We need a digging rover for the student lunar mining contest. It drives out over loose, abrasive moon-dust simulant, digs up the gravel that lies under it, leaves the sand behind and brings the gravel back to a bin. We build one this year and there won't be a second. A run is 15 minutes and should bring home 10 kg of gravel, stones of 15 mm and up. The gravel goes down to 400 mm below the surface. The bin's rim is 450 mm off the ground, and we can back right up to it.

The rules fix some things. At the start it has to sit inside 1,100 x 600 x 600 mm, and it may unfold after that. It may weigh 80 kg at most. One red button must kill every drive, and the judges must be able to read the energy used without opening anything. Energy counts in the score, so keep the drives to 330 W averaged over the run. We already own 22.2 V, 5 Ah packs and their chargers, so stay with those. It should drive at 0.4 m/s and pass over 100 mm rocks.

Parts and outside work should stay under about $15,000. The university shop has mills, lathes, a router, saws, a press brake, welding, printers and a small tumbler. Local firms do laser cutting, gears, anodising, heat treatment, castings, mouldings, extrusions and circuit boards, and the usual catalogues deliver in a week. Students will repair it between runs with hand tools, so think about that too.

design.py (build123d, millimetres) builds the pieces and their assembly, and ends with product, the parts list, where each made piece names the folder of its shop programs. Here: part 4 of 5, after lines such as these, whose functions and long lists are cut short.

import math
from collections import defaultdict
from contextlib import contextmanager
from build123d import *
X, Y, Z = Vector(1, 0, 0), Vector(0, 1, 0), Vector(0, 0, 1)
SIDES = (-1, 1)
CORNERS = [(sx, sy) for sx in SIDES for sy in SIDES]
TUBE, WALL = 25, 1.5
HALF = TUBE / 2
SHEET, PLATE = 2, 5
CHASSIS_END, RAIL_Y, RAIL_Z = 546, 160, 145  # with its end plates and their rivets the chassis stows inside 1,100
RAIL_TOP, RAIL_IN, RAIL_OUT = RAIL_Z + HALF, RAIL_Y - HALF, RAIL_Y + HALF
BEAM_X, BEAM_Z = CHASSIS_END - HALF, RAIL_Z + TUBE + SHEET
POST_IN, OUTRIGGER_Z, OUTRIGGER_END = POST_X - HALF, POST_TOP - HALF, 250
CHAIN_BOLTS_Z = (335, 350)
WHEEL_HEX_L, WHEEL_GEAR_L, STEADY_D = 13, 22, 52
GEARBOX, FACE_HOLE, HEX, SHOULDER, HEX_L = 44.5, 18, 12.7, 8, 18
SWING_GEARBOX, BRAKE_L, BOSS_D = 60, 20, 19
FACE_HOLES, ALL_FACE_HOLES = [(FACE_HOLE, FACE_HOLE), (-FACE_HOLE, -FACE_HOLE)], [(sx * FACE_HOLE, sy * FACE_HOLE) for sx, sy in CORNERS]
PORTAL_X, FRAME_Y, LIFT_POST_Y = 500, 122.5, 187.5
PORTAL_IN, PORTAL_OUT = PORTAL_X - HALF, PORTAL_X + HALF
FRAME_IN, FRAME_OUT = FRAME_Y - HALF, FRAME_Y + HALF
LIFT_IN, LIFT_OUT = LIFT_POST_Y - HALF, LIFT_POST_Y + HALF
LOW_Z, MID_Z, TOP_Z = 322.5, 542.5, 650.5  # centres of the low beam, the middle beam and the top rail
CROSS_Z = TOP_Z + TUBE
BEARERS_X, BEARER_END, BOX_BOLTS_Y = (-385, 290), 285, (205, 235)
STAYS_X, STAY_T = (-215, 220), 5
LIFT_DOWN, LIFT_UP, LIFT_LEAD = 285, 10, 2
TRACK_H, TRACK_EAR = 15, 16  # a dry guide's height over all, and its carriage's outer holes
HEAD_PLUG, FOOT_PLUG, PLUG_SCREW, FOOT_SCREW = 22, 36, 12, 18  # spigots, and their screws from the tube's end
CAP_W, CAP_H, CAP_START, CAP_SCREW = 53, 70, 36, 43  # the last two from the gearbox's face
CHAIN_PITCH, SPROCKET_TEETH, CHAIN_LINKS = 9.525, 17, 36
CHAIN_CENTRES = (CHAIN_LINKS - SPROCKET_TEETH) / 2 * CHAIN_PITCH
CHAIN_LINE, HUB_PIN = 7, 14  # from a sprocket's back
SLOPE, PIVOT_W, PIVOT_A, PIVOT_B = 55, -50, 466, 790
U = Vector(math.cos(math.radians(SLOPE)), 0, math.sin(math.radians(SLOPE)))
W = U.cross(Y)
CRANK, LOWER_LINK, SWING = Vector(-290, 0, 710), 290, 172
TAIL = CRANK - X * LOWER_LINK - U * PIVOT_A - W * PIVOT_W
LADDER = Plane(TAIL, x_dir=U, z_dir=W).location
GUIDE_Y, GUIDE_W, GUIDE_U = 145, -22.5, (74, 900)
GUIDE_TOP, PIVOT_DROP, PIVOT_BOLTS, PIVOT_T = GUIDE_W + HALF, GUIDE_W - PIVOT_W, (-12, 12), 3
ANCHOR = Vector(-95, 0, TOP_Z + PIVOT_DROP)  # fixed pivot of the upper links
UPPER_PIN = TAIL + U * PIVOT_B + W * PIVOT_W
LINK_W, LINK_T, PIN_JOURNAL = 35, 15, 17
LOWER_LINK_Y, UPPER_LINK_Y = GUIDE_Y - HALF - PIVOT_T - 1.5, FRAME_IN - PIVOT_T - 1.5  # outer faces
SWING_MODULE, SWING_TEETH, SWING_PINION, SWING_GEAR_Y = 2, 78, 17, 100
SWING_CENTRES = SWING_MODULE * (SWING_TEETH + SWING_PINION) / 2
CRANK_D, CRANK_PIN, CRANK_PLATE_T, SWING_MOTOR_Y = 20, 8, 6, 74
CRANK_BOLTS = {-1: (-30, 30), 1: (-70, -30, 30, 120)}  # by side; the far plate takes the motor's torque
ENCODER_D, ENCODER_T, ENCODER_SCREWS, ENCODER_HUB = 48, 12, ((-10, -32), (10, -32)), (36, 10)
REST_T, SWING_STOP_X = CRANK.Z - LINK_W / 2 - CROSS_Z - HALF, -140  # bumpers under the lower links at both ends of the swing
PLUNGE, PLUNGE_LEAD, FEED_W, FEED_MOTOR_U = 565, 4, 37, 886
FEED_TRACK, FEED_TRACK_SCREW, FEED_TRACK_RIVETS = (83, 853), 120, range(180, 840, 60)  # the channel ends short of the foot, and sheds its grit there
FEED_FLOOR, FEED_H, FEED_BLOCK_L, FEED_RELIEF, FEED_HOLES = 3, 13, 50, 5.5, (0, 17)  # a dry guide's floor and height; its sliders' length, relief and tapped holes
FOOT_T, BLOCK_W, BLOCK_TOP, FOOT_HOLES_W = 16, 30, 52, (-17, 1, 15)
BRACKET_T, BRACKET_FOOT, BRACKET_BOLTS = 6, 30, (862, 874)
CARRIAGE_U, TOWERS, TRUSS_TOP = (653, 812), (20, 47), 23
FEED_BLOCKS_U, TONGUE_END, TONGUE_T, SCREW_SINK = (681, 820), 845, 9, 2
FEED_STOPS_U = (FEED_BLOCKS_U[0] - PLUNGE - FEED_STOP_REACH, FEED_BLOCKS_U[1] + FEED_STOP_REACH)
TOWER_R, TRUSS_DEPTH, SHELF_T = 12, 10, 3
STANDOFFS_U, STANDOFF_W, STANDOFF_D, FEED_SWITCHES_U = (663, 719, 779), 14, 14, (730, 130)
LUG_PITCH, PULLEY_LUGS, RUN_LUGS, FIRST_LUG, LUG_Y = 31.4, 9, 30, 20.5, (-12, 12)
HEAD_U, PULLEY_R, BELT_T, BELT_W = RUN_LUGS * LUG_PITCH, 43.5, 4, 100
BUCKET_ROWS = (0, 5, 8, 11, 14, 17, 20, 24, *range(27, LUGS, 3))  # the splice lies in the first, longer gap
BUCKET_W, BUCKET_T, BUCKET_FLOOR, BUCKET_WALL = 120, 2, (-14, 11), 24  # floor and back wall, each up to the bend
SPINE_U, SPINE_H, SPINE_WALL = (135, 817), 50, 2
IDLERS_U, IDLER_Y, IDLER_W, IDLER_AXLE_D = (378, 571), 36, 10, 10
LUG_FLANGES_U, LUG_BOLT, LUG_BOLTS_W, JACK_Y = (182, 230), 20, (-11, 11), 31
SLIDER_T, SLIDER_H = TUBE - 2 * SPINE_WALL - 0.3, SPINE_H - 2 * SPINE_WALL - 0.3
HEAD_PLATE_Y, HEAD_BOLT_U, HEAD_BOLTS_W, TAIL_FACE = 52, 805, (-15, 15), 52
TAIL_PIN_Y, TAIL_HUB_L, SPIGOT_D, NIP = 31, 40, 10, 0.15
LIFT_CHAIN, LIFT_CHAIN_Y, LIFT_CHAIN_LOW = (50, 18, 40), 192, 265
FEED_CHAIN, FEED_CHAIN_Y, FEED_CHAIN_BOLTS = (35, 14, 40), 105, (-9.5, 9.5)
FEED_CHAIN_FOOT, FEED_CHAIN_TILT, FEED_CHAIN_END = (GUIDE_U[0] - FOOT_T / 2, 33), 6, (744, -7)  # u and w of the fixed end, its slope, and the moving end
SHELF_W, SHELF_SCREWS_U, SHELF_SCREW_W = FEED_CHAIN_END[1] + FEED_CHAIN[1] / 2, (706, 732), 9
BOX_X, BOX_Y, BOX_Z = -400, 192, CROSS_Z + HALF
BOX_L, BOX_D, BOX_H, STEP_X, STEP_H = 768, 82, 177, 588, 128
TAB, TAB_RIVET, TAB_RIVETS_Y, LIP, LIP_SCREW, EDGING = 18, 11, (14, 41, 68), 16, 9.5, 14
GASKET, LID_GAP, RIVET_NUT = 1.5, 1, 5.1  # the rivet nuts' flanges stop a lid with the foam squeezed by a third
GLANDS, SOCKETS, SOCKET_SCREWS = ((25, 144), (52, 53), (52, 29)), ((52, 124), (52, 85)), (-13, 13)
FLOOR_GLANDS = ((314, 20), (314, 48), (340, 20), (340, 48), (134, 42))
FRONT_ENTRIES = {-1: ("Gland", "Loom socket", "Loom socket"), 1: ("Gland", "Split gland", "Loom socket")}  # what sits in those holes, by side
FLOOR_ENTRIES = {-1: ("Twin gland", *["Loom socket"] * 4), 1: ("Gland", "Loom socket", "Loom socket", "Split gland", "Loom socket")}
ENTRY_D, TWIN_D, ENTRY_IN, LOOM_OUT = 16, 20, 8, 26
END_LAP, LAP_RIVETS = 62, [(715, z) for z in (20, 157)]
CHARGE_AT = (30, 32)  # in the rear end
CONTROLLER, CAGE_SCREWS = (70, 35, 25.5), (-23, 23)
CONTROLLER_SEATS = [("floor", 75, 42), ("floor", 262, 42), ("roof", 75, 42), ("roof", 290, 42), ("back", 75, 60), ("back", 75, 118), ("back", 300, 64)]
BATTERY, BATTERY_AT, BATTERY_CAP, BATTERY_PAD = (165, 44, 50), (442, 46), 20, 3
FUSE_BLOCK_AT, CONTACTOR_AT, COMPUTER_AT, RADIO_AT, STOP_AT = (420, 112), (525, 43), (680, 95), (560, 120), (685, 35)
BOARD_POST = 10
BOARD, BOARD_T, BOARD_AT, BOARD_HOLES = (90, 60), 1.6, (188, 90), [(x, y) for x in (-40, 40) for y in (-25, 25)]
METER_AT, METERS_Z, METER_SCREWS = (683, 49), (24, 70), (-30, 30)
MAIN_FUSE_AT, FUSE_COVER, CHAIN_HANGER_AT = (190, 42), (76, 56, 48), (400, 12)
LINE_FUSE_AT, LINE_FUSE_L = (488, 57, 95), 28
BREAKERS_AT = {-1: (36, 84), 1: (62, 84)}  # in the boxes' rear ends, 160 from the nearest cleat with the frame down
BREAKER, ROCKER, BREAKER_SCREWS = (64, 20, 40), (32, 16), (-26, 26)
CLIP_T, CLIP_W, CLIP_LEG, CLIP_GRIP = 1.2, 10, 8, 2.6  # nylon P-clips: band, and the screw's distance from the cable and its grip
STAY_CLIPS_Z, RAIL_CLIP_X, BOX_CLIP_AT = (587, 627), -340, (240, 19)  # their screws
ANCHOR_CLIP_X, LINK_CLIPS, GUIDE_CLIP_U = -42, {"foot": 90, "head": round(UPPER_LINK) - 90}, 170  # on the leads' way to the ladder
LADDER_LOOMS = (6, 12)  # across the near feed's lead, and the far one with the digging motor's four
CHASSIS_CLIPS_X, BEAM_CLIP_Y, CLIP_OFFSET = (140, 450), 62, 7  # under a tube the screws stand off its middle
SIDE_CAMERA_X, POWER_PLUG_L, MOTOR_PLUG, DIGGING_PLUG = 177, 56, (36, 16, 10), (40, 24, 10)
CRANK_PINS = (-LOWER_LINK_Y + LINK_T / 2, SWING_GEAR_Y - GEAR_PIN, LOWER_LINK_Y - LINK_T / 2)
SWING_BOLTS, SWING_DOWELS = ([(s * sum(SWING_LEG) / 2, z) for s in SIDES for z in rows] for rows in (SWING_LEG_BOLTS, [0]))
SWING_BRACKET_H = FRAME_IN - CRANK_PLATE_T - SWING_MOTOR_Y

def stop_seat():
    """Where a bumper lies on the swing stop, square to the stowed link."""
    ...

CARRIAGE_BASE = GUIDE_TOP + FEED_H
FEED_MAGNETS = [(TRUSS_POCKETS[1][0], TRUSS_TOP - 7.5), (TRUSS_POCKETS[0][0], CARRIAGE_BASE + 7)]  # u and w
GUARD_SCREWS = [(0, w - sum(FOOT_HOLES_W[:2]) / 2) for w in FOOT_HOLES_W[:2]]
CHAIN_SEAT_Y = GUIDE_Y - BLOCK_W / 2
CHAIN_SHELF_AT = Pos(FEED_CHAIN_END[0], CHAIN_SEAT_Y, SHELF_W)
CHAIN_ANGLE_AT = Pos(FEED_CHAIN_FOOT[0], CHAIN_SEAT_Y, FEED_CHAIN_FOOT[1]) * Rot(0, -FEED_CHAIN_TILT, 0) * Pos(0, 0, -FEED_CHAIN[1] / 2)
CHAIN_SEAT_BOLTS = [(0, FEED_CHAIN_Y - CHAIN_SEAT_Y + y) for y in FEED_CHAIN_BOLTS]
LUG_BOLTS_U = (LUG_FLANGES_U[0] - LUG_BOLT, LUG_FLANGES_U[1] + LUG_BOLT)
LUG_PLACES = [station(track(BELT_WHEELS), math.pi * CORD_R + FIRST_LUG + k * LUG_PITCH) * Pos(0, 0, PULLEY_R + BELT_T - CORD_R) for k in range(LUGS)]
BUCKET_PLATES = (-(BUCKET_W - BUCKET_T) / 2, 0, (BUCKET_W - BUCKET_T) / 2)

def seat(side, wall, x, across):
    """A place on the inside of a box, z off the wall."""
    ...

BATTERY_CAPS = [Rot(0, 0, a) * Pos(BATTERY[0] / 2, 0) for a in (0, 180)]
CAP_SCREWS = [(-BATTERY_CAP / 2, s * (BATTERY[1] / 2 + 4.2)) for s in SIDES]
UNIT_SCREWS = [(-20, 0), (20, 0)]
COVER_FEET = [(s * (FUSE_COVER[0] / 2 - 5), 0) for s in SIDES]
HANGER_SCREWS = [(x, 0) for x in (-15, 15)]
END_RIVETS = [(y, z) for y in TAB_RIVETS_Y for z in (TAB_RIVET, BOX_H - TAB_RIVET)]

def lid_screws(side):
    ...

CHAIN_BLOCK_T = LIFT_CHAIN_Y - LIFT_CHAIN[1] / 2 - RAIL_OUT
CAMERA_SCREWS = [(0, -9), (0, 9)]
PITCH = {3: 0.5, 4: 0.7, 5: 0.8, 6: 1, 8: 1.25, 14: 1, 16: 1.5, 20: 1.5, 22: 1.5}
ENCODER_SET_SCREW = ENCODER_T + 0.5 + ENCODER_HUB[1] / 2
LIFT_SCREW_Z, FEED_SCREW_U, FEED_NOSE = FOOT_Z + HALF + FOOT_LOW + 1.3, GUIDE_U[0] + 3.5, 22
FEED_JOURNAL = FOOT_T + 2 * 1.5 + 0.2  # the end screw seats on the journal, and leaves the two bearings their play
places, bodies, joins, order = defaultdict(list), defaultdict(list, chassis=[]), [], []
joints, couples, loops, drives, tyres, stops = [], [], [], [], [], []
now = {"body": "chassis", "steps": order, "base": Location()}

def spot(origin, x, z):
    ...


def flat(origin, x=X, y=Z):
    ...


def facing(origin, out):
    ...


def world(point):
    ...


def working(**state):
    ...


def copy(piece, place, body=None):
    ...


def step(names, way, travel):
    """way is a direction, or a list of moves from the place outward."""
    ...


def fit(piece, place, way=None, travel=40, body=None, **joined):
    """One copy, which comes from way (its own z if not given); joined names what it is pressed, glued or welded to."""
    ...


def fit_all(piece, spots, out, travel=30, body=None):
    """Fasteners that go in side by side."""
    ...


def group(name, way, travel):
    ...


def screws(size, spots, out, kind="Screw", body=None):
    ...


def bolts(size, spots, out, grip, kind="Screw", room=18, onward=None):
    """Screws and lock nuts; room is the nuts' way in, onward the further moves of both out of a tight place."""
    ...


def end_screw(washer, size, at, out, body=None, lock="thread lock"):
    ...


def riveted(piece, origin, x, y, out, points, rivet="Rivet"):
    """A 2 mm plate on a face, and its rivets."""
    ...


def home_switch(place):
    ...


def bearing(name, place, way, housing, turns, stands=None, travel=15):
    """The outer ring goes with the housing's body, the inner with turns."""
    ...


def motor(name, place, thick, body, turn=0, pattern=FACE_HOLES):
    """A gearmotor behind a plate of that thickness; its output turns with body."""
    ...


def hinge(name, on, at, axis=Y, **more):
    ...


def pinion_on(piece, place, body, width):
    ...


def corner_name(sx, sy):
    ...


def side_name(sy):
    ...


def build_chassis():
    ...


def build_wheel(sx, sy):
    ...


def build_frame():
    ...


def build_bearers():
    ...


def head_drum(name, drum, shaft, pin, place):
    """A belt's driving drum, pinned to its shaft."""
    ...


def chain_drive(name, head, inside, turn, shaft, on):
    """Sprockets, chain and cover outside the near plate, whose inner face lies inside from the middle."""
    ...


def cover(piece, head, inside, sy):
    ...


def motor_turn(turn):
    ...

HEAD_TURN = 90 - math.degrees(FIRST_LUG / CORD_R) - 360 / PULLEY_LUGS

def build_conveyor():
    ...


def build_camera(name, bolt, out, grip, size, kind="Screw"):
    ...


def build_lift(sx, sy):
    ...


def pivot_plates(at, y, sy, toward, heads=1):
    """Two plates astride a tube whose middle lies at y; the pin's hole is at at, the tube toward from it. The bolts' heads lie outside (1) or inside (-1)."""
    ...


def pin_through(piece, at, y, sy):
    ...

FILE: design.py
def build_swing():
    on = lambda y: CRANK + Y * y
    low = lambda y, x=0: on(y) + X * x - Z * SWING_CENTRES
    for k, sy in enumerate(SIDES, 1):
        foot, under_link = Pos(SWING_STOP_X, sy * FRAME_Y, TOP_Z + HALF), sy * (LOWER_LINK_Y - LINK_T / 2)
        front = fit("Bumper", Pos(-PORTAL_X, under_link, CROSS_Z + HALF), travel=10, glue="Top beam-1")
        with group(side_name(sy) + " swing stop", Z, 20):
            post = fit("Swing stop", foot)
            fit("Insert", foot, -Z, 15, press=post)  # melted in with an iron, not pressed
            rear = fit("Bumper", Pos(0, under_link - sy * FRAME_Y) * foot * stop_seat(), travel=10, glue=post)
        screws("M5x35", [foot.position - Z * TUBE], -Z)
        stops.extend({"joint": "swing", "at": angle, "between": [f"Lower link-{k}", pad]} for angle, pad in ((0, front), (SWING, rear)))
    with group("swing drive", Z, 160):
        with working(body="swing"):
            shaft = fit("Cross shaft", spot(CRANK, -X, Y))
            large = fit("Swing gear", spot(on(SWING_GEAR_Y), -X, Y), travel=70)
            fit("Crank pin", facing(on(CRANK_PINS[1]), Z), travel=45, press=(large, shaft))
        encoder = spot(on(CRANK_PLATE_T - FRAME_IN), -X, Y)
        step([copy("Swing encoder", encoder), copy("Swing encoder hub", encoder, "swing")], -Y, 60)
        fit("Set screw", encoder * Pos(0, ENCODER_HUB[0] / 2, ENCODER_SET_SCREW) * Rot(-90, 0, 0), travel=12, body="swing")
        for sy in SIDES:
            out = Y * sy
            with group(side_name(sy) + " crank plate", out, 40):
                plate = fit(side_name(sy).capitalize() + " crank plate", flat(on(sy * (FRAME_IN - CRANK_PLATE_T / 2))))
                fit("Crank bush", facing(on(sy * FRAME_IN), out), travel=15, press=plate)
            with working(body="swing"):
                with group(side_name(sy) + " lower link", out, 25):
                    lower = fit("Lower link", spot(on(sy * LOWER_LINK_Y), -X, out))
                    fit("Bush 12", facing(on(sy * LOWER_LINK_Y) - X * LOWER_LINK, out), travel=20, press=lower)
                fit("Crank pin", facing(on(sy * (LOWER_LINK_Y - LINK_T / 2)), Z), travel=45, press=(lower, shaft))
        screws("M3x8", [(encoder * Pos(*p, 3)).position for p in ENCODER_SCREWS], Y)
    face = spot(low(SWING_MOTOR_Y), X, Y)
    with group("swing motor", [-Y * 8, -Z * 6, X * 150, Z * 200], 0):
        bracket = fit("Swing bracket", face)
        for p in SWING_DOWELS:
            fit("Dowel", face * Pos(*p, SWING_BRACKET_H - 10), travel=20, press=bracket)
        by = motor("Swing gearmotor", face, PLATE, "swing pinion", -90, ALL_FACE_HOLES)
        small = pinion_on("Swing pinion", face * Rot(0, 0, -90), "swing pinion", HEX_L)
        fit("Swing hood", Pos(low(SWING_MOTOR_Y)), Z, 70)
        screws("M3x8", [low(SWING_MOTOR_Y - CAP_SCREW, -SWING_GEARBOX / 2 - 2) + Z * z for z in (-12, 12)], -X)
    screws("M5x45", [(face * Pos(*p, FRAME_IN - SWING_MOTOR_Y)).position for p in SWING_BOLTS], Y)
    for x, z in SWING_BOLTS[::-1]:
        fit("Lock nut M5", facing((face * Pos(x, z)).position, -Y), [-Y * 18, X * math.copysign(25, x), Z * 200])
    bolts("M5x45", [(STAYS_X[0], FRAME_OUT + STAY_T, TOP_Z)], Y, STAY_T + TUBE + CRANK_PLATE_T)  # this stay's bolt holds the crank plate too
    hinge("swing", "frame", CRANK, range=[0, SWING])
    hinge("swing pinion", "frame", low(SWING_MOTOR_Y))
    couples.append({"follows": "swing pinion", "drive": "swing", "ratio": -SWING_TEETH / SWING_PINION, "between": [small, large]})
    drives.append({"joint": "swing", "by": by, "rated": 125, "peak": 200, "speed": 12, "brake": True})
    for sy in SIDES:
        for x in CRANK_BOLTS[sy]:
            end_screw("Washer M6", "M6x35", (CRANK.X + x, sy * FRAME_OUT, TOP_Z), Y * sy)
        pivot_plates(ANCHOR, FRAME_Y, sy, -Z)


def build_upper_link(sy):
    name, out = side_name(sy) + " upper link", Y * sy
    with working(base=Location(), body=name), group(name, -out, 20):
        upper = fit("Upper link", spot(ANCHOR + out * UPPER_LINK_Y, (UPPER_PIN - ANCHOR).normalized(), out))
        for end in (ANCHOR, UPPER_PIN):
            fit("Bush 12", facing(end + out * UPPER_LINK_Y, out), travel=20, press=upper)
        hinge(name, "frame", ANCHOR + out * UPPER_LINK_Y)


def build_guide(sy):
    name, turning, out = side_name(sy) + " guide", side_name(sy) + " feed screw", Y * sy
    at = lambda u, w=FEED_W, y=GUIDE_Y: Vector(u, sy * y, w)
    with group(name, out, 60):
        fit("Guide tube", spot(at(GUIDE_U[0], GUIDE_W), X, Z))
        _, *blocks = step([copy("Feed rail", spot(at(FEED_TRACK[0], GUIDE_TOP), X, Z)), *(copy("Feed block", spot(at(u, GUIDE_TOP), X, Z), "ladder") for u in FEED_BLOCKS_U)], Z, 30)
        fit_all("Screw M4x8", [at(FEED_TRACK_SCREW, GUIDE_TOP + FEED_FLOOR)], Z, 20)
        ends = fit_all("Cap screw M4x6, thread lock", [at(u, GUIDE_TOP + FEED_FLOOR) for u in FEED_STOPS_U], Z, 20)
        for covered in (False, True):
            stations = [u for u in FEED_TRACK_RIVETS if any(abs(u - block) < FEED_BLOCK_L / 2 + 5 for block in FEED_BLOCKS_U) == covered]
            fit_all("Rail rivet", [at(u, GUIDE_TOP + FEED_FLOOR) for u in stations], Z, 20)
        now["steps"][-1]["aside"] = {blocks[0]: [round(c, 5) for c in U * 40]}
        stops.extend({"joint": "plunge", "at": depth, "between": pair} for depth, *pair in zip((PLUNGE, 0), blocks, ends))
        foot = fit("Guide foot", spot(at(GUIDE_U[0]), Z, X), -X)
        screws("M5x16", [at(GUIDE_U[0] + FOOT_SCREW, GUIDE_W - HALF)], -Z)
        ring = bearing("Feed bearing", spot(at(GUIDE_U[0] + 1.5), Z, -X), X, foot, turning)
        with working(body="ladder"):
            carriage = fit("Carriage", spot(at(CARRIAGE_U[0]), X, Z))
            for (u, w), s in zip(FEED_MAGNETS, (1, -1)):
                fit("Magnet", facing(at(u, w, GUIDE_Y + s * (BLOCK_W / 2 - TRUSS_DEPTH)), out * s), travel=15, glue=carriage)  # epoxy
            for u, w, size in zip(FEED_BLOCKS_U, (TRUSS_TOP - SCREW_SINK, CARRIAGE_BASE + TONGUE_T), ("M4x25", "M4x16")):
                screws(size, [at(u + a, w) for a in FEED_HOLES], Z, "Cap screw")
            if sy > 0:
                fit("Chain shelf", CHAIN_SHELF_AT, -out)
                screws("M4x12", [at(u, SHELF_SCREW_W, CHAIN_SEAT_Y - SHELF_T) for u in SHELF_SCREWS_U], -out)
        screw, lead = step([copy("Feed screw", spot(at(FEED_SCREW_U), Z, X), turning), copy("Feed nut", spot(at(CARRIAGE_U[1]), Z, X), "ladder")], X, 770)
        lower = bearing("Feed bearing", spot(at(GUIDE_U[0] - FOOT_T - 1.5), Z, X), -X, foot, turning)
        joins.extend([r, screw, "press"] for r in (ring, lower))
        end_screw("Small washer M5", "M5x10", at(FEED_SCREW_U - 2 - FEED_JOURNAL), -X, turning)
        with group(turning + " motor", X, 70):
            fit("Feed motor bracket", spot(at(FEED_MOTOR_U), Z, X))
            by = motor("Feed gearmotor", spot(at(FEED_MOTOR_U), Z, -X), BRACKET_T, turning)
        screws("M5x30", [at(u, GUIDE_W - HALF) for u in BRACKET_BOLTS], -Z)
        for u in (PIVOT_A, PIVOT_B):
            pivot_plates(Vector(u, 0, PIVOT_W), GUIDE_Y, sy, Z, -sy)  # the far nuts lie outside, away from the cable chain
        fit("Pivot sleeve", facing(at(PIVOT_B, PIVOT_W, GUIDE_Y - HALF - PIVOT_T), -out))
        build_upper_link(sy)
        pin_through("Long pivot pin", Vector(PIVOT_B, 0, PIVOT_W), GUIDE_Y, sy)
        for u, s in zip(FEED_SWITCHES_U, (1, -1)):
            home_switch(spot(at(u, GUIDE_W, GUIDE_Y + s * HALF), X * -sy * s, out * s))
        guard = spot(at(GUIDE_U[0] - FOOT_T / 2, sum(FOOT_HOLES_W[:2]) / 2, GUIDE_Y + BLOCK_W / 2), -X, out)
        fit("Spoil guard", guard)
        screws("M5x12", [(guard * Pos(*p, SHEET)).position for p in GUARD_SCREWS], out)
        if sy > 0:
            fit("Chain angle", CHAIN_ANGLE_AT, -out)
            screws("M5x12", [at(FEED_CHAIN_FOOT[0], w, CHAIN_SEAT_Y - SHELF_T) for w in FOOT_HOLES_W[1:]], -out)
    for u in STANDOFFS_U:
        end_screw("Washer M6", "M6x16", at(u, STANDOFF_W, GUIDE_Y + BLOCK_W / 2), out, "ladder")
    hinge(name, "swing", at(PIVOT_A, PIVOT_W, LOWER_LINK_Y))
    hinge(turning, name, at(GUIDE_U[0]), X)
    loops.append({"between": [name, side_name(sy) + " upper link"], "at": world(at(PIVOT_B, PIVOT_W, UPPER_LINK_Y)), "axis": tuple(Y)})
    couples.append({"follows": turning, "drive": "plunge", "ratio": 360 / PLUNGE_LEAD, "between": [screw, lead], "unit": True})
    drives.append({"joint": "plunge", "by": by, "rated": 450, "peak": 900, "speed": 25})  # each of the two screws, which lock themselves; a gearbox's 0.95 N m would give 590 N. A guide's sliders take 285 N of it at the rated cut

def build_ladder():
    head, wheels = Vector(HEAD_U, 0, 0), []
    spine = fit("Spine", spot((SPINE_U[0], 0, 0), X, Z))
    with group("tail", -X, 160):
        slider = fit("Tail slider", flat((0, 0, 0)))
        pressed_on = lambda sy: bearing("Flanged bearing", facing((0, sy * (SLIDER_T / 2 + 1.5), 0), Y * -sy), Y * sy, slider, "tail pulley", travel=TAIL_FACE)
        with group("tail shaft", -Y, 70):  # goes into the slider by the near bearing's outer ring
            axle = fit("Tail shaft", flat((0, 0, 0)), body="tail pulley")
            joins.append([pressed_on(-1), axle, "press"])  # by its inner ring, with the bare shaft standing on the anvil
        joins.append([pressed_on(1), axle, "press"])  # by both rings at once, with the slider and the shaft's end on a stepped anvil
        with working(body="tail pulley"):
            for sy in SIDES:
                pulley = fit("Tail pulley", facing((0, sy * TAIL_FACE, 0), Y * sy), travel=50)
                fit("Hub pin", facing((0, sy * TAIL_PIN_Y, 0), Z), travel=65, press=(pulley, axle))
                end_screw("Penny washer M6", "M6x12", (0, sy * TAIL_FACE, 0), Y * sy, lock="nylon patch")
    hinge("tail pulley", "ladder", (0, 0, 0))
    wheels.append(("tail pulley", pulley))
    for flange_u, way, bolt_u in zip(LUG_FLANGES_U, (-X, X), LUG_BOLTS_U):
        for sy in SIDES:
            fit("Tension lug", spot((flange_u, sy * HALF, 0), way, Y * sy))
        bolts("M6x45", [(bolt_u, -HALF - 5, w) for w in LUG_BOLTS_W], -Y, TUBE + 10)
    for sy in SIDES:
        step([copy("Nut M8", spot((u, sy * JACK_Y, 0), Z, way)) for u, way in zip(LUG_FLANGES_U, (X, -X))], Y * sy, 25)
        fit("Jack screw", facing((LUG_FLANGES_U[1] + 5, sy * JACK_Y, 0), X), travel=90)
    # Axles, standoffs and their flanges go in with retaining compound.
    for u in IDLERS_U:
        fit("Idler axle", facing((u, 0, 0), Y), travel=70, glue=spine)
    standoffs = [fit("Standoff", facing((u, 0, STANDOFF_W), Y), travel=180, glue=spine) for u in STANDOFFS_U]
    for sy in SIDES:
        out = Y * sy
        fit_all("Idler spacer", [(u, sy * HALF, 0) for u in IDLERS_U], out, 40)
        for u, rod in zip(STANDOFFS_U, standoffs):
            fit("Standoff flange", facing((u, sy * HALF, STANDOFF_W), out), travel=155, glue=rod)
        for u, which in zip(IDLERS_U, ("lower", "upper")):
            name = f"{side_name(sy)} {which} idler"
            with working(body=name), group(name, out, 20):
                idler = fit("Idler", facing((u, sy * IDLER_Y, 0), out))
                fit("Bush 10", facing((u, sy * IDLER_Y, 0), -out), travel=15, press=idler)
            end_screw("Washer M5", "M5x10", (u, sy * (IDLER_Y + IDLER_W + 0.3), 0), out)
            hinge(name, "ladder", (u, sy * IDLER_Y, 0))
            wheels.append((name, idler))
        fit_all("Head spacer", [(HEAD_BOLT_U, 0, w) for w in HEAD_BOLTS_W], out)
    rings = []
    for sy in SIDES:
        out = Y * sy
        with group(side_name(sy) + " head plate", out, 140):
            plate = fit(side_name(sy).capitalize() + " head plate", flat(head + out * (HEAD_PLATE_Y + PLATE / 2)))
            rings.append(bearing("Flanged bearing", facing(head + out * (HEAD_PLATE_Y - 1.5), out), -out, plate, "bucket belt"))
            if sy < 0:
                by = motor("Digging gearmotor", flat(head - X * CHAIN_CENTRES - Y * HEAD_PLATE_Y), PLATE, "bucket belt motor", motor_turn(HEAD_TURN))
        if sy < 0:
            with group("head pulley", Y, 140):
                drum, shaft = head_drum("bucket belt", "Head pulley", "Head shaft", "Pulley pin", flat(head) * Rot(0, 0, HEAD_TURN))
        fit_all("Washer M6", [(HEAD_BOLT_U, sy * (HEAD_PLATE_Y + PLATE), w) for w in HEAD_BOLTS_W], out, 10)
    joins.extend([ring, shaft, "press"] for ring in rings)
    reach = HEAD_PLATE_Y + PLATE + WASHERS["Washer M6"][2]
    bolts("M6x130", [(HEAD_BOLT_U, -reach, w) for w in HEAD_BOLTS_W], -Y, 2 * reach, "Cap screw")
    chain_drive("bucket belt", head, HEAD_PLATE_Y, HEAD_TURN, shaft, "ladder")
    cover("Drive cover", head, HEAD_PLATE_Y, 1)
    belt = copy("Bucket belt", flat((0, 0, 0)))
    now["steps"].append({"put": [belt], "in_place": "opened"})  # closed by the pins of its splice
    for row, lug in enumerate(LUG_PLACES):
        place, lift = flat((0, 0, 0)) * lug, BUCKET_T * (row in BUCKET_ROWS)
        if lift:
            with group(f"bucket {row}", Plane(place).z_dir, 20):
                bucket = fit("Bucket", place)
                plates = step([copy("Bucket divider", place * flat((0, y, 0))) for y in BUCKET_PLATES], -Plane(place).x_dir, 35)
                joins.extend([plate, bucket, "weld"] for plate in plates)  # TIG
        fit_all("Belt screw", [(place * Pos(0, y, lift)).position for y in LUG_Y], Plane(place).z_dir, 17)
    couples.extend({"follows": name, "drive": "bucket belt", "between": [wheel, drum], "belt": belt} for name, wheel in wheels)
    # It digs in the negative sense, mouths first: down the top run and up the underside, where the raked wall slopes 25 degrees and keeps about 13 g.
    # At 1.3 m/s the head pulley lobs 35 to 40% of that over the top beam into the hopper, 0.06 kg a second; the rest falls back into the cut.
    drives.append({"joint": "bucket belt", "by": by, "rated": 20, "peak": 26, "speed": 1650})


def screwed_on(piece, place, pattern=UNIT_SCREWS, screw="Screw M4x8", way=None):
    """A part on a box's wall, screwed through the wall from behind."""
    name = fit(piece, place, way, 100 if way else 40)
    fit_all(screw, [(place * Pos(*p, -SHEET)).position for p in pattern], -Plane(place).z_dir, 32)
    return name


def entry(kind, at, out, plug="Loom plug"):
    """A gland, or a socket with its plug, in a box's wall."""
    fit(kind, facing(at, out), travel=15)
    fit("Twin gland nut" if kind == "Twin gland" else "Gland nut", facing(Vector(at) - out * SHEET, -out), travel=20)
    if "socket" in kind:
        fit(plug, facing(at, out), travel=15)


def build_box(side):
    out, near = Y * side, side < 0
    fit("Near box shell" if near else "Far box shell", Location())
    riveted("Box front", (SHEET, 0, 0), out, Z, -X, END_RIVETS, "Box rivet")
    if near:
        screwed_on("Main fuse", under := facing((MAIN_FUSE_AT[0], -MAIN_FUSE_AT[1], 0), -Z))
        screwed_on("Fuse cover", under, COVER_FEET, "Tapping screw")
        fit("Box step", Location(), X, 30)
        fit_all("Box rivet", [(x, -y, z) for x, z in ((STEP_X, BOX_H - TAB_RIVET), (BOX_L, TAB_RIVET)) for y in TAB_RIVETS_Y], X, 15)
        stop = facing((STOP_AT[0], -STOP_AT[1], STEP_H), Z)
        step([copy("Stop button body", stop), copy("Stop button head", stop)], Z, 25)
        fit("Stop button contacts", stop, -Z, 20)
        fit("Chain hanger", spot((CHAIN_HANGER_AT[0], -CHAIN_HANGER_AT[1], 0), X, -Z))
        fit_all("Box rivet", [(CHAIN_HANGER_AT[0] + x, -CHAIN_HANGER_AT[1], -SHEET) for x, _ in HANGER_SCREWS], -Z, 15)
        screwed_on("Contactor", seat(side, "roof", *CONTACTOR_AT))
        board = seat(side, "back", *BOARD_AT)
        fit_all("Board standoff", [(board * Pos(*p)).position for p in BOARD_HOLES], out, 15)
        screws("M3x6", [(board * Pos(*p, -SHEET)).position for p in BOARD_HOLES], -out)
        fit("Interlock board", board * Pos(0, 0, BOARD_POST))
        screws("M3x6", [(board * Pos(*p, BOARD_POST + BOARD_T)).position for p in BOARD_HOLES], out)
    else:
        fit("Box end", flat((BOX_L - SHEET / 2, 0, 0), out, Z), X, 80)
        fit_all("Box rivet", [(BOX_L, y, z) for y, z in END_RIVETS], X, 15)
        fit_all("Box rivet", [(x, -SHEET, z) for x, z in LAP_RIVETS], -Y, 15)
        screwed_on("Computer", seat(side, "back", *COMPUTER_AT))
        screwed_on("Radio", seat(side, "back", *RADIO_AT))
    depth, level = BREAKERS_AT[side]
    screwed_on("Main breaker" if near else "Logic breaker", spot((BOX_L - SHEET, side * depth, level), Z, -X), [(a, 0) for a in BREAKER_SCREWS], "Screw M3x8", [-X * 12, -Z * 6, out * 80])
    fit_all("Rivet nut", [(x, side * BOX_D, z) for x, z in lid_screws(side)], out, 12)
    screwed_on("Fuse block", seat(side, "back", *FUSE_BLOCK_AT))
    for kind, (y, z) in zip(FRONT_ENTRIES[side], GLANDS):
        entry(kind, (0, side * y, z), -X)
    for kind, (x, y) in zip(FLOOR_ENTRIES[side], FLOOR_GLANDS):
        entry(kind, (x, side * y, 0), -Z)
    entry("Charge socket", (BOX_L, side * CHARGE_AT[0], CHARGE_AT[1]), X, "Charge cap")
    for (y, z), colour in zip(SOCKETS, ("Blue", "Green")):
        place = facing((0, side * y, z), -X)
        socket = fit(colour + " socket", place, travel=25)
        bolts("M3x10", [(place * Pos(0, a, SHEET)).position for a in SOCKET_SCREWS], -X, 2 * SHEET)
        fit(colour + " plug", place, travel=15, press=socket)  # held by its contacts, and pulled by hand
    for k, s in enumerate(CONTROLLER_SEATS[:7 if near else 6]):
        place = seat(side, *s)
        with group(f"{side_name(side)} controller {k + 1}", Plane(place).z_dir, 20):
            fit("Swing controller" if (side, k) == (1, 4) else "Motor controller", place)
            fit("Controller cage", place)
        fit_all("Tapping screw", [(place * Pos(0, y, -SHEET)).position for y in CAGE_SCREWS], -Plane(place).z_dir, 18)
    place = seat(side, "floor", *BATTERY_AT)
    with group(side_name(side) + " battery", Z, 16):
        fit("Battery pad", place)
        battery = fit("Battery", pack := place * Pos(0, 0, BATTERY_PAD) * Rot(0, 0, 180 * near))
        for k, cap in enumerate(BATTERY_CAPS, 1):
            with group(f"{side_name(side)} battery cap {k}", Plane(place * cap).x_dir, 25):
                holder = fit("Battery cap", place * cap)
                for p in CAP_SCREWS:
                    fit("Small insert", place * cap * Pos(*p), -Z, 10, press=holder)  # melted in with an iron, not pressed
        fit("Battery plug", pack, Plane(pack).x_dir, 25, press=battery)  # held by its two contacts, and pulled by hand
    screws("M3x8", [(place * cap * Pos(*p, -SHEET)).position for cap in BATTERY_CAPS for p in CAP_SCREWS], -Z)


def close_box(side):
    out, depth = Y * side, BOX_D + LID_GAP
    feet = [Vector(x - BOX_X, side * (y - BOX_Y), SHEET) for x in BEARERS_X for y in BOX_BOLTS_Y]
    for foot in feet:
        step([copy("Screw M5x35", facing(foot, Z))], [Z * 36, out * (BOX_D - LIP - abs(foot.Y)), Z * LIP, out * 60], 36)
    fit_all("Lock nut M5", [foot - Z * (TUBE + SHEET) for foot in feet], -Z, 18)
    if side < 0:
        fit("Line fuse", Pos(LINE_FUSE_AT[0], -LINE_FUSE_AT[1], LINE_FUSE_AT[2]), out, 60)  # hangs in its lead
        stand = seat(side, "floor", *METER_AT)
        with group("meters", Z, 16):
            fit("Meter stand", stand)
            for z in METERS_Z:
                place = stand * facing((0, -7, z), out)
                step([copy("Energy meter", place), copy("Meter display", place)], out, 15)
                screws("M3x10", [(place * Pos(x, 0, -4)).position for x in (-18, 18)], -out)
        fit_all("Tapping screw", [(stand * Pos(x, 0, -SHEET)).position for x in METER_SCREWS], -Z, 18)
    fit("Window gasket" if side < 0 else "Lid gasket", flat(out * (BOX_D + GASKET / 2)), out, 20)
    for piece, t in (("Window", 3), ("Window edging", SHEET)) if side < 0 else [("Far lid", 3)]:
        fit(piece, flat(out * (depth + t / 2)), out, 20)
        depth += t
    screws("M3x12" if side < 0 else "M3x10", [(x, side * depth, z) for x, z in lid_screws(side)], out)


def clip(d, screw_at, toward, out, screw, body="frame"):
    """A P-clip on a face; its cable lies toward from its screw."""
    return d, spot(Vector(screw_at) + toward * (d / 2 + CLIP_LEG), -toward, out), screw, body


UP_THE_LINK = (UPPER_PIN - ANCHOR).normalized()
CLIPS = {
    # With the frame down the wheels stand just under the boxes; these clips keep the leads that pass there away from the cleats.
    **{side_name(sy) + " branch": clip(10, (RAIL_CLIP_X, sy * FRAME_OUT, TOP_Z), Z * sy, Y * sy, "Tapping screw") for sy in SIDES},
    "power plug": clip(10, (STAYS_X[0], -FRAME_OUT - STAY_T, STAY_CLIPS_Z[1]), -Z, -Y, "Screw M4x8"),
    "range": clip(3, (STAYS_X[0], -FRAME_OUT - STAY_T, STAY_CLIPS_Z[0]), -Z, -Y, "Screw M4x8"),
    "swing": clip(6, (STAYS_X[0], FRAME_OUT + STAY_T, STAY_CLIPS_Z[1]), -X, Y, "Screw M4x8"),
    "offload": clip(6, (STAYS_X[1], FRAME_OUT + STAY_T, STAY_CLIPS_Z[1]), -Z, Y, "Screw M4x8"),
    "wheel": clip(6, (BOX_X + BOX_CLIP_AT[0], -BOX_Y - BOX_CLIP_AT[1], BOX_Z), Y, -Z, "Tapping screw"),
    # These keep the ladder's leads out of the buckets and the swing gear.
    **{side_name(sy) + " anchor": clip(d, (ANCHOR_CLIP_X, sy * FRAME_OUT, TOP_Z), -X, Y * sy, "Tapping screw") for sy, d in zip(SIDES, LADDER_LOOMS)},
    **{f"{side_name(sy)} link {end}": clip(d, ANCHOR + UP_THE_LINK * a + Y * sy * (UPPER_LINK_Y - LINK_T), Y.cross(UP_THE_LINK), Y * -sy, "Screw M4x8", side_name(sy) + " upper link")
       for sy, d in zip(SIDES, LADDER_LOOMS) for end, a in LINK_CLIPS.items()},
    "guide": clip(10, TAIL + U * GUIDE_CLIP_U + Y * (GUIDE_Y - CLIP_OFFSET) + W * (GUIDE_W - HALF), Y, -W, "Tapping screw", "far guide"),
    # These keep the far wheels' leads off the ground and out of the flights; the larger two take the range sensors' lead as well.
    **{f"{corner_name(sx, sy)} rail {x}": clip(10 if sx == sy == -1 else 6, (sx * x, sy * RAIL_Y - CLIP_OFFSET, RAIL_Z - HALF), Y, -Z, "Tapping screw", "chassis")
       for sx, sy in CORNERS for x in (CHASSIS_CLIPS_X if sy < 0 else CHASSIS_CLIPS_X[1:])},
    **{f"{corner_name(sx, sy)} beam": clip(6, (sx * BEAM_X + CLIP_OFFSET, sy * BEAM_CLIP_Y, BEAM_Z - HALF), -X, -Z, "Tapping screw", "chassis") for sx, sy in CORNERS},
}
FEED_TIES = {sy: [LADDER * spot((954, sy * 150, -60), Y, X * 2 + Z), LADDER * spot((971, sy * 148, -20), Y, Z)] for sy in SIDES}  # on the feed motors' loops
POWER_PLUG, DIGGING_AT = Pos(-153, -148, 620) * Rot(0, -18, 0), (750, 66, -2)
# The plug in each motor's lead: its body, and its place with x toward the motor
MOTOR_PLUGS = {
    **{f"{corner_name(sx, -1)} wheel": ("chassis", spot((sx * 185, -RAIL_Y, RAIL_TOP + 5.5), X * sx, Z)) for sx in SIDES},
    **{f"{corner_name(sx, 1)} wheel": ("chassis", spot((sx * 400, RAIL_Y, RAIL_Z - HALF - 5.5), X * -sx, Z)) for sx in SIDES},
    **{f"{corner_name(1, sy)} lift": ("frame", spot((335, sy * 180, 700), X, Z)) for sy in SIDES},
    **{f"{side_name(sy)} feed": (side_name(sy) + " guide", LADDER * spot((886, sy * 143, -67), X - Z / 4, Z + X / 4)) for sy in SIDES},
    "swing": ("frame", spot((-236, 108, 590), -Y, -Z)),
    "offload": ("frame", spot((160, 150, 618), X, Z)),
    "digging": ("ladder", LADDER * spot(DIGGING_AT, X, Z)),
}


def hang_plugs(body, way=None, travel=12):
    """A body's motor plugs; they hang in their leads."""
    with working(base=Location(), body=body):
        for name, (owner, place) in MOTOR_PLUGS.items():
            if owner == body:
                fit("Digging plug" if name == "digging" else "Motor plug", place, -Z if place.position.Z < RAIL_Z else way, travel)


def build_lift_chain():
    fit("Chain block", flat((0, -RAIL_OUT - CHAIN_BLOCK_T / 2, CHAIN_BOLTS_Z[0])))
    fit("Lift cable chain", flat((0, -LIFT_CHAIN_Y, CHAIN_BOLTS_Z[1] + 8), -Y, Z), -Y, 60)
    bolts("M5x45", [(0, -RAIL_IN, z) for z in CHAIN_BOLTS_Z], Y, TUBE + CHAIN_BLOCK_T + 3, room=30)


def build_leads():
    face = LIFT_CHAIN_Y + 2 * LIFT_CHAIN[2] - LIFT_CHAIN[1] / 2 - SHEET
    bolts("M5x12", [(0, -face, BOX_Z - 10 - z + CHAIN_BOLTS_Z[0]) for z in CHAIN_BOLTS_Z], Y, SHEET + 3, room=30, onward=[-Z * 60, X * 70, -Y * 100])
    with working(base=LADDER, body="far guide"):
        chain = copy("Feed cable chain", flat((FEED_CHAIN_FOOT[0], FEED_CHAIN_Y, FEED_CHAIN_FOOT[1])))
        now["steps"].append({"put": [chain], "in_place": "opened"})  # laid round the upper standoff, and snapped together at a link
        bolts("M4x12", [(CHAIN_ANGLE_AT * Pos(*p, 3)).position for p in CHAIN_SEAT_BOLTS], Plane(CHAIN_ANGLE_AT).z_dir, SHELF_T + 3, room=10)
        with working(body="ladder"):
            for p, y in zip(CHAIN_SEAT_BOLTS, FEED_CHAIN_BOLTS):
                bolts("M4x12", [(CHAIN_SHELF_AT * Pos(*p, -3)).position], -Z, SHELF_T + 3, room=26, onward=[-X * 130, Y * (-28 - y), Z * 160])
    for d, place, screw, body in CLIPS.values():
        fit(f"Cable clip {d}", place, travel=12, body=body)
        fit(screw, place * Pos(d / 2 + CLIP_LEG, 0, CLIP_GRIP), travel=18, body=body)
    fit("Power plug", POWER_PLUG, -Z)  # hangs in its leads
    for body in ("frame", "near guide", "far guide"):
        hang_plugs(body)
    ties = [copy("Cable tie", place, side_name(sy) + " guide") for sy in SIDES for place in FEED_TIES[sy]]
    now["steps"].append({"put": ties, "in_place": "tied"})
    hang_plugs("ladder", [Y * 7, W * 120])


def build_rover():
    build_chassis()
    for corner in CORNERS:
        build_wheel(*corner)
    hang_plugs("chassis", Z, 110)
    build_lift_chain()
    joints.append({"name": "lift", "type": "slide", "on": "chassis", "moves": "frame", "at": (-PORTAL_X, -LIFT_OUT - 6, OUTRIGGER_Z), "axis": tuple(Z), "range": [-LIFT_DOWN, LIFT_UP]})
    with working(body="frame"):
        with group("frame", Z, 150):
            build_frame()
            build_conveyor()
            build_bearers()
            build_camera("front camera", (-PORTAL_OUT, 0, MID_Z), -X, TUBE + SHEET, "M5x40")
            fit("Cheek spacer", facing((SIDE_CAMERA_X, -FRAME_OUT, TOP_Z), -Y))
            build_camera("side camera", (SIDE_CAMERA_X, -FRAME_OUT - TUBE, TOP_Z), -Y, 2 * TUBE, "M5x65", "Cap screw")
        for corner in CORNERS:
            build_lift(*corner)
        build_swing()
    with working(base=LADDER):
        with group("digger", Vector(U.Z, 0, W.Z), 300):  # lowered plumb
            with working(body="ladder"):
                build_ladder()
            for sy in SIDES:
                with working(body=side_name(sy) + " guide"):
                    build_guide(sy)
        for sy in SIDES:
            with working(body=side_name(sy) + " guide"):
                pin_through("Pivot pin", Vector(PIVOT_A, 0, PIVOT_W), GUIDE_Y, sy)
        joints.append({"name": "plunge", "type": "slide", "on": "near guide", "moves": "ladder", "at": world((FEED_BLOCKS_U[0], -GUIDE_Y, GUIDE_TOP + 6)), "axis": tuple(-U), "range": [0, PLUNGE]})
    with working(body="frame"):
        for side in SIDES:
            pin_through("Pivot pin", ANCHOR, FRAME_Y, side)
            with working(base=Pos(BOX_X, side * BOX_Y, BOX_Z)):
                with group(side_name(side) + " box", Z, 70):
                    build_box(side)
                close_box(side)
        build_leads()


# What each piece is

WASHERS = {"Small washer M5": (12, 5.3, 1.5), "Washer M5": (15, 5.3, 1), "Washer M6": (18, 6.4, 1.6), "Penny washer M5": (24, 5.3, 1.5), "Penny washer M6": (30, 6.4, 1.5)}
TUBING, FOLDING = "aluminium 6061-T6", "aluminium 5052-H32"


def made(material, finish, *names):
    return {n: {"folder": n.lower().replace(" ", "_"), "material": material, "finish": finish} for n in names}


def bought(name, material, finish, grams, *threads, **more):
    return {"bought": name, "material": material, "finish": finish, "grams": grams, **({"threads": list(threads)} if threads else {}), **more}


def tapped(d, at, way, depth, male=False):
    return {"male": male, "d": d, "pitch": PITCH[d], "from": tuple(Vector(at)), "to": tuple(Vector(at) + way * depth)}


def underside(pattern=UNIT_SCREWS, d=4, depth=8):
    return [tapped(d, (*p, 0), Z, depth) for p in pattern]


def gearmotors(piece, name, grams, hexagon_l=HEX_L, width=GEARBOX, pattern=FACE_HOLES):
    case = [*(tapped(5, (*p, 0), -Z, 13) for p in pattern), *(tapped(3, (-width / 2, y, -CAP_SCREW), X, 8) for y in (-12, 12))]
    end = [tapped(6, (0, 0, SHOULDER + hexagon_l), -Z, 16)] * (hexagon_l > 0)
    return {piece: bought(name, "aluminium", "black anodised", grams, *case),
            piece + " output": bought(name, "steel", "steel" if end else "blackened steel", 55 if end else 33, *end)}

def piece_list():
    small = "brushless DC motor 24 V 110 W 10000 rpm with Hall encoder and gearhead "
    lift_set, feed_set = "lead screw Tr10x2 with machined ends and bronze nut", "lead screw Tr14x4 with machined ends and bronze nut"
    lift_guide = "dry-running linear guide 20 x 15, 380 long, one slider with polymer liners"
    feed_guide = "dry-running linear guide 25 x 13, 770 long, hard-anodised channel, two 50 mm sliders with polymer liners"
    loom, charge = "keyed circular panel socket M16 and plug, sealed, 3 poles 15 A and 11 signal pins", "keyed charging socket M16 with screw cap, 2 poles 10 A and 7 balance pins"
    encoder, controller = "hollow-shaft absolute encoder, bore 20, 12 bit, 5 V, sealed", "brushless motor controller 24 V 60 A, CAN"
    mesh, stop = "flush-grid mat-top conveyor chain 156 wide, 153 links of 15.2 mm pitch, with flights cut to 27 mm", "emergency stop button 22 mm, 56 mm head, twist release, 2 NC"
    meter, plugs = "energy meter 100 V 100 A with backlit display", "keyed panel socket and plug, 3 poles 45 A and 8 signal pins, "
    chain = f"roller chain 06B-1, simplex, {CHAIN_LINKS} pitches"
    listed = {
        **made(TUBING, "aluminium", "Chassis rail", "Chassis beam", "Chassis post", "Middle post", "Outrigger", "Brace", "Wheel hub", "Bearing spacer", "Wheel mount",
               "Wheel motor plate", "Wheel motor post", "Inner post", "Lift post", "Top beam", "Middle beam", "Tie", "Low beam", "Top rail", "Bearer", "Nose stub",
               "Roller stub", "Bend stub", "Knee stub", "Lift foot", "Lift foot block", "Lift head block", "Lift nut block", "Cheek", "Side strip", "Cheek spacer",
               "Knee spacer", "Lower link", "Upper link", "Near crank plate", "Far crank plate", "Swing bracket", "Pivot plate", "Pivot sleeve", "Pivot spacer",
               "Guide tube", "Guide foot", "Feed motor bracket", "Carriage", "Chain shelf", "Chain angle", "Spine", "Tail slider", "Tension lug", "Near head plate",
               "Far head plate", "Head spacer", "Crush sleeve M5", "Crush sleeve M6", "Standoff flange", "Idler spacer", "Chain hanger", "Lift stop"),
        **made("aluminium 7075-T6", "aluminium", "Standoff"),
        **made(TUBING, "dark grey anodised aluminium", "Stay"),
        **made(FOLDING, "aluminium", "Chassis gusset", "Middle gusset", "Outrigger gusset", "Back gusset", "Front plate", "Wheel rim", "Wheel disc", "Cleat", "Stub gusset", "Corner gusset",
               "Front portal gusset", "Rear portal gusset", "Tail portal gusset", "Foot gusset", "Hopper front", "Spoil guard", "Bucket", "Bucket divider", "Near box shell", "Far box shell",
               "Box step", "Box front", "Box end", "Plan gusset", "Corner plate", "Post strap", "Gear shield", "Lift shim", "Rim lug"),
        **made("aluminium 7075-T6", "black anodised", "Wheel gear", "Swing gear"),
        **made("alloy steel 42CrMo4", "steel", "Wheel pinion", "Swing pinion", "Wheel axle", "Discharge shaft", "Head shaft", "Tail shaft", "Cross shaft", "Pivot pin", "Long pivot pin"),
        **made("stainless steel 303", "stainless steel", "Lift rod", "Roller pin", "Knee pin", "Idler axle"),
        **made("PETG", "#e3261f plastic", "Motor cap", "Roller", "Discharge roller", "Near knee", "Far knee", "Return shoe", "Drive cover", "Controller cage",
               "Battery cap", "Meter stand", "Fuse cover", "Chain block", "Camera mount", "Skid"),
        **made("PETG", "black plastic", "Idler", "Head pulley", "Gear case", "Swing hood", "Swing stop"),
        **made("PETG", "#3a352c plastic", "Tail pulley"),
        **made("PC", "clear", "Window", "Far lid"),
        "Offload cover": {"folder": "drive_cover", "material": "PETG", "finish": "#6f6c62 plastic"},
        "Near hopper wall": {"folder": "hopper_wall", "material": "PC", "finish": "clear"},
        "Far hopper wall": {"folder": "hopper_wall", "material": "PC", "finish": "#dcdad4 plastic"},
        **made("acetal (POM)", "black plastic", "Window edging", "Wear strip"),
        **made("foam", "black rubber", "Window gasket", "Lid gasket", "Battery pad"),
        **made("felt", "grey felt", "Felt ring", "Gear seal"),
        **made("FR4", "green plastic", "Interlock board"),
        **gearmotors("Wheel gearmotor", small + "100:1", 480, WHEEL_HEX_L),
        **gearmotors("Offload gearmotor", "brushless DC motor 24 V 200 W 10000 rpm with Hall encoder and gearhead 50:1", 650),
        **gearmotors("Lift gearmotor", small + "10:1, hollow output", 380, 0),
        **gearmotors("Feed gearmotor", small + "10:1, coupling output", 380, 0),
        **gearmotors("Swing gearmotor", small + "400:1, 60 mm, output 60 N m, 90 peak, holding brake 0.2 N m 24 V 6 W", 1350, HEX_L, SWING_GEARBOX, ALL_FACE_HOLES),
        **gearmotors("Digging gearmotor", "brushless DC motor 24 V 1000 W 6300 rpm with Hall encoder and gearhead 20:1", 900),
        "Lift screw": bought(lift_set, "steel", "blackened steel", 200), "Lift nut": bought(lift_set, "bronze", "bronze", 28, tapped(16, (0, 0, 0), -Z, 20, True)),
        "Feed screw": bought(feed_set, "steel", "grey steel", 720, tapped(5, (0, 0, -2 - FEED_JOURNAL), Z, 13)), "Feed nut": bought(feed_set, "bronze", "bronze", 50, tapped(20, (0, 0, 0), -Z, 30, True)),
        "Lift rail": bought(lift_guide, "aluminium", "aluminium", 85), "Feed rail": bought(feed_guide, "aluminium", "aluminium", 240),
        "Lift slider": bought(lift_guide, "aluminium", "black anodised", 22, *(tapped(4, (x, s * (TRACK_EAR + 3), TRACK_H), -Z, 5.5) for x in (-7, 7) for s in SIDES)),
        "Feed block": bought(feed_guide, "aluminium", "aluminium", 20, *(tapped(4, (x, 0, FEED_H), -Z, FEED_H - FEED_RELIEF) for x in FEED_HOLES)),
        "Bucket belt": bought("corded polyurethane belt 100 x 4 with drive lugs at 31.4 mm pitch, M5 inserts and a pinned splice", "TPU", "#ea8079 plastic", 1300,
                              *(tapped(5, (p * Pos(0, y)).position, -Plane(p).z_dir, 15) for p in LUG_PLACES for y in LUG_Y)),
        "Belt screw": bought("flanged button head screw ISO 7380-2 M5x12, thread lock", "stainless steel", "stainless steel", 2.8, tapped(5, (0, 0, 0), -Z, 12, True)),
        "Mesh belt": bought(mesh, "PP", "#a39c98 plastic", 900), "Flight": bought(mesh, "PP", "#e4e2de plastic", 13),
        "Bucket chain": bought(chain, "steel", "steel", 140), "Offload chain": bought(chain, "steel", "steel", 140),
        "Motor sprocket": bought("sprocket 06B-1, 17 teeth, 12.7 hexagon bore", "aluminium", "black anodised", 45, tapped(4, (0, 15, HUB_PIN), -Y, 8.6)),
        "Head sprocket": bought("sprocket 06B-1, 17 teeth, bore 12, cross-drilled", "aluminium", "black anodised", 45),
        "Lift cable chain": bought("cable chain 50 x 18, bend radius 40", "PA6", "black plastic", 220),
        "Feed cable chain": bought("cable chain 35 x 14, bend radius 40", "PA6", "black plastic", 200),
        **{f"Screw bearing {ring} ring": {"bought": "BEARING 608"} for ring in ("inner", "outer")},
        **{f"Wheel bearing {ring} ring": bought("sealed ball bearing 6002-2RS, 15 x 32 x 9", "bearing steel", "steel", g) for ring, g in (("inner", 9), ("outer", 21))},
        **{f"Steady bearing {ring} ring": bought("flanged ball bearing F6808-2RS, 40 x 52 x 7", "bearing steel", "steel", g) for ring, g in (("inner", 13), ("outer", 22))},
        **{f"Flanged bearing {ring} ring": bought("flanged ball bearing F6001-2RS, 12 x 28 x 8", "bearing steel", "steel", g) for ring, g in (("inner", 6), ("outer", 17))},
        **{f"Feed bearing {ring} ring": bought("flanged ball bearing F608-2RS, 8 x 22 x 7", "bearing steel", "steel", g) for ring, g in (("inner", 4), ("outer", 9))},
        **{n: bought(f"flanged plain bush {size}, plastic", "filled PA6", "dark grey plastic", 0.8)
           for n, size in (("Bush 8", "8 x 10 x 10, flange 15"), ("Short bush 8", "8 x 10 x 7.5, flange 15"), ("Bush 10", "10 x 12 x 10, flange 18"), ("Bush 12", "12 x 14 x 15, flange 20"))},
        "Crank bush": bought("flanged sintered bronze bush 20 x 24 x 8.5, flange 30", "sintered bronze", "bronze", 13),
        **{n: bought(f"blind rivet 4 x {l}, dome, aluminium, grip {g}", "aluminium AlMg3.5", "aluminium", 0.7, set=True)
           for n, l, g in (("Box rivet", 8, "3 to 5"), ("Wheel rivet", 10, "4.5 to 6.5"), ("Long rivet", 12, "6.5 to 8.5"))},
        "Rivet": bought("blind rivet 4 x 8, dome, stainless steel A2, grip 2.5 to 4.5", "stainless steel", "stainless steel", 1.5, set=True),
        "Rail rivet": bought("blind rivet 4 x 10, dome, stainless steel A2, grip 4.5 to 6.5", "stainless steel", "stainless steel", 1.7, set=True),
        "Stop rivet": bought("blind rivet 4 x 12, dome, stainless steel A2, grip 6.5 to 8.5", "stainless steel", "stainless steel", 1.9, set=True),
        "Rivet nut": bought("blind rivet nut M3, flat head, steel, grip 0.5 to 2.5", "steel", "zinc steel", 1, tapped(3, (0, 0, LID_GAP), -Z, 8), set=True),
        "Magnet": bought("rod magnet 8 x 8, NdFeB N42, nickel-plated", "steel", "nickel", 3),
        **{n: bought(f"slotted spring pin ISO 8752 {size}, heavy duty", "spring steel", "oiled spring steel", g)
           for n, size, g in (("Crank pin", "8 x 35", 8), ("Hub pin", "4 x 28", 2), ("Pulley pin", "6 x 50", 7))},
        **{n: bought(f"large or penny washer {n[-2:]}, {d} x {t}, zinc steel", "steel", "zinc steel", round(d * d * t / 170, 1)) for n, (d, _, t) in WASHERS.items()},
        "Axle screw, thread lock": {"bought": "ISO10642 M8x25"}, "Tapping screw": {"bought": "TAPPING 3.5x13"}, "Set screw": {"bought": "ISO4026 M4x8"},
        "Jack screw": {"bought": "ISO4017 M8x80"}, "Grommet": bought("open grommet for a 19.5 hole in 5 mm plate", "rubber EPDM", "black rubber", 2),
        "Insert": bought("knurled heat-set insert M5 x 9.5", "brass", "brass", 1.2, tapped(5, (0, 0, 0), Z, 9.5)),
        "Small insert": bought("knurled heat-set insert M3 x 6", "brass", "brass", 0.3, tapped(3, (0, 0, 0), Z, 6)),
        "Hub O-ring": {"bought": "ORING 36x2"}, "Dowel": {"bought": "ISO2338 5x16"}, "Nut M8": {"bought": "ISO4032 M8"},
        "Bumper": bought("self-adhesive bumper 20 x 20 x 4.5, polyurethane 90 Shore A", "TPU", "black rubber", 2),
        "Swing encoder": bought(encoder, "PBT", "black plastic", 35),
        "Swing encoder hub": bought(encoder, "aluminium", "aluminium", 25, tapped(4, (0, ENCODER_HUB[0] / 2, ENCODER_SET_SCREW), -Y, 8)),
        "Motor controller": bought(controller, "aluminium", "#e9e6ee plastic", 110),
        "Swing controller": bought(controller + ", with a 24 V 0.5 A brake output and an absolute encoder input", "aluminium", "#e9e6ee plastic", 115),
        "Battery": bought("lithium-polymer battery 22.2 V 5 Ah 25 C with protection board, thermistor and keyed socket", "lithium cells", "#f08a2c plastic", 760),
        "Battery plug": bought("keyed battery plug, 2 poles, 90 A", "PA6", "yellow plastic", 8),
        "Fuse block": bought("fuse block 32 V 150 A, 14 blade fuses", "PA6", "black plastic", 260, *underside()),
        "Line fuse": bought("in-line holder with a mini blade fuse 32 V 2 A", "PA6", "black plastic", 8),
        "Contactor": bought("sealed contactor 200 A, coil 24 V 2 W", "PA6", "#b9b6ac plastic", 400, *underside()),
        "Main fuse": bought("fuse holder with a bolt-down MIDI fuse 32 V 100 A", "PA6", "black plastic", 45, *underside()),
        **{n: bought(f"panel circuit breaker with sealed rocker, 48 V {amps} A", "PA6", "black plastic", g, *underside([(a, 0) for a in BREAKER_SCREWS], 3))
           for n, amps, g in (("Main breaker", 80, 110), ("Logic breaker", 5, 90))},
        "Computer": bought("single-board computer with inertial unit and heat sink, 24 V 20 W", "aluminium", "black anodised", 350, *underside()),
        "Radio": bought("wireless bridge 24 V 5 W", "ABS", "white plastic", 120, *underside()),
        "Energy meter": bought(meter, "ABS", "#3a1c22 plastic", 55, *underside([(-18, 0), (18, 0)], 3)), "Meter display": bought(meter, "glass", "#2a55ff plastic", 9),
        "Stop button head": bought(stop, "PA6", "#e3261f plastic", 22), "Stop button body": bought(stop, "PA6", "yellow plastic", 16, tapped(22, (0, 0, -1), -Z, 13, True)),
        "Stop button contacts": bought("contact block with fixing ring for a 22 mm button, 2 NC", "PA6", "grey plastic", 32, tapped(22, (0, 0, -SHEET), -Z, 13)),
        "Gland": bought("brass cable gland M16 x 1.5, cable 4.5 to 10 mm", "brass", "nickel", 18, tapped(16, (0, 0, 0), -Z, 8, True)),
        "Gland nut": bought("lock nut M16 x 1.5 for a cable gland", "brass", "nickel", 4, tapped(16, (0, 0, 0), Z, 3)),
        "Split gland": bought("split cable gland M16 x 1.5 for a 4.5 mm lead with its plug on", "PA6", "black plastic", 8, tapped(16, (0, 0, 0), -Z, 8, True)),
        "Twin gland": bought("cable gland M20 x 1.5 with a seal for two 5 mm leads", "PA6", "black plastic", 10, tapped(20, (0, 0, 0), -Z, 8, True)),
        "Twin gland nut": bought("lock nut M20 x 1.5 for a cable gland", "brass", "nickel", 6, tapped(20, (0, 0, 0), Z, 3)),
        **{n: bought(name, "PA6", "black plastic", 8, tapped(16, (0, 0, 0), -Z, 8, True), tapped(14, (0, 0, 10), -Z, 7, True)) for n, name in (("Loom socket", loom), ("Charge socket", charge))},
        **{n: bought(name, "PA6", "black plastic", g, tapped(14, (0, 0, 4), Z, 6)) for n, name, g in (("Loom plug", loom, 10), ("Charge cap", charge, 3))},
        "Motor plug": bought("keyed in-line plug and socket, sealed, 3 poles 15 A and 11 signal pins", "PA6", "black plastic", 10),
        "Digging plug": bought("keyed in-line plug and socket, sealed, 3 poles 45 A and 6 signal pins", "PA6", "#3f6fc8 plastic", 20),
        **{f"{colour} {part}": bought(plugs + colour.lower(), "PC", finish if part == "plug" else "white plastic", 12)
           for colour, finish in (("Blue", "#3f6fc8 plastic"), ("Green", "#1f7a3c plastic")) for part in ("socket", "plug")},
        "Power plug": bought("battery connector pair, 2 poles, 50 A, keyed", "PC", "#e3261f plastic", 60),
        **{f"Cable clip {d}": bought(f"nylon P-clip {d} mm, 10 wide, M4, black", "PA6", "black plastic", g, flexible=True) for d, g in ((3, 0.5), (6, 0.65), (10, 0.85), (12, 1))},
        "Cable tie": bought("cable tie 2.5 x 100, nylon, 80 N", "PA6", "black plastic", 0.3, flexible=True),
        "Board standoff": bought("hexagon standoff M3 x 10, tapped through", "brass", "brass", 1.6, tapped(3, (0, 0, 0), Z, BOARD_POST)),
        "Depth camera": bought("lidar depth camera, 61 mm round, USB 5 V 3.5 W", "aluminium", "black plastic", 100, *underside(CAMERA_SCREWS, 3, 6)),
        "Home switch": bought("reed switch, flat, 30 V 0.1 A, closes 25 mm from an 8 x 8 magnet", "PBT", "black plastic", 12),
        "Range sensor": bought("infrared range sensor 5 V in a wedge housing", "ABS", "black plastic", 18, *underside([(0, 0)])),
    }
    # The rover shakes: screws in tapped metal and lead nuts go in with medium thread lock, those that touch a printed piece with a nylon patch.
    standard = {"Screw": "ISO7380", "Cap screw": "ISO4762", "Lock nut": "ISO10511"}
    fastener = lambda kind, _, size: {"bought": f"{standard[kind]} {size}", "finish": "stainless steel"}
    return {n: listed.get(n) or fastener(*n.split(",")[0].rpartition(" ")) for n in places if places[n]}


def copies(name, shape):
    return [place * shape for place in places[name]]


# Cables. A stop is a point, or a point and the cable's heading there; a body's name holds for the stops after it.

RED, BLACK, WHITE, GREY, GREEN = "#c8281e rubber", "black rubber", "white rubber", "#77736c rubber", "#b7b338 rubber"
PLUGGED = None  # a stop that ends one lead at a plug; the next starts at the plug's other end
cables = []


def cable(d, finish, *route):
    body, leads = "frame", [[]]
    for stop in route:
        if stop is PLUGGED:
            leads.append([])
        elif isinstance(stop, str):
            body = stop
        else:
            leads[-1].append((body, *stop) if isinstance(stop, list) else (body, Vector(stop), None))
    rounded = lambda v, digits: [round(c, digits) for c in v]
    for laid in leads:
        ahead = lambda k: laid[min(k + 1, len(laid) - 1)][1] - laid[max(k - 1, 0)][1]
        cables.append({"d": d, "finish": finish, "through": [[b, rounded(p, 1), rounded((h or ahead(k)).normalized(), 3)] for k, (b, p, h) in enumerate(laid)]})


def heading(point, way):
    return [Vector(point), Vector(way)]


def backward(route):
    return [heading(s[0], -s[1]) if isinstance(s, list) else s for s in reversed(route)]


def in_box(side, x, depth, z):
    return Vector(BOX_X + x, side * (BOX_Y + depth), BOX_Z + z)


def on_ladder(u, y, w, way=None):
    point = (LADDER * Pos(u, y, w)).position
    return heading(point, U * way[0] + Y * way[1] + W * way[2]) if way else point


def way_out(kind, at, out):
    """Through a gland, or to a loom socket and on from its plug."""
    if kind == "Loom socket":
        return [heading(at - out * ENTRY_IN, out), PLUGGED, heading(at + out * LOOM_OUT, out)]
    return [heading(at + out * a, out) for a in (-12, 23)]


def front_gland(side, k):
    return way_out(FRONT_ENTRIES[side][k], in_box(side, 0, *GLANDS[k]), -X)


def floor_gland(side, k, lane=0):
    return way_out(FLOOR_ENTRIES[side][k], in_box(side, FLOOR_GLANDS[k][0], FLOOR_GLANDS[k][1] + lane, 0), -Z)


def motor_plug(name, lane=0):
    body, place = MOTOR_PLUGS[name]
    half = (DIGGING_PLUG if name == "digging" else MOTOR_PLUG)[0] / 2
    first, second = (heading((place * Pos(s * half, lane)).position, Plane(place).x_dir) for s in SIDES)
    return [body, first, PLUGGED, second]


def clipped(name, way, aside=Vector()):
    """Through a P-clip; a lead that shares it lies aside of its middle, x toward the screw and y away from the face."""
    d, place, _, body = CLIPS[name]
    return [body, *(heading((place * Pos(aside.X, 0, CLIP_T + d / 2 + aside.Y)).position + way * s * CLIP_W / 2, way) for s in SIDES)]


def terminal(side, k, output, lane, r):
    """From a controller's end, back over it in a half turn of radius r. The front column takes its supply at the front."""
    place = Pos(BOX_X, side * BOX_Y, BOX_Z) * seat(side, *CONTROLLER_SEATS[k])
    end = 1 if output == (CONTROLLER_SEATS[k][1] < 100) else -1
    start, way, up = (place * Pos(end * CONTROLLER[0] / 2, lane, 10)).position, X * end, Plane(place).z_dir
    return [heading(start, way), heading(start + (way + up) * r, up), heading(start + up * 2 * r, -way)]


def phases(side, k, lane=0):
    return terminal(side, k, True, lane, 19)


DIGGING_LEADS = list(zip((RED, BLACK, WHITE, GREY), (-6.3, -2.1, 2.1, 6.3)))  # three phases and the Hall lead lie side by side
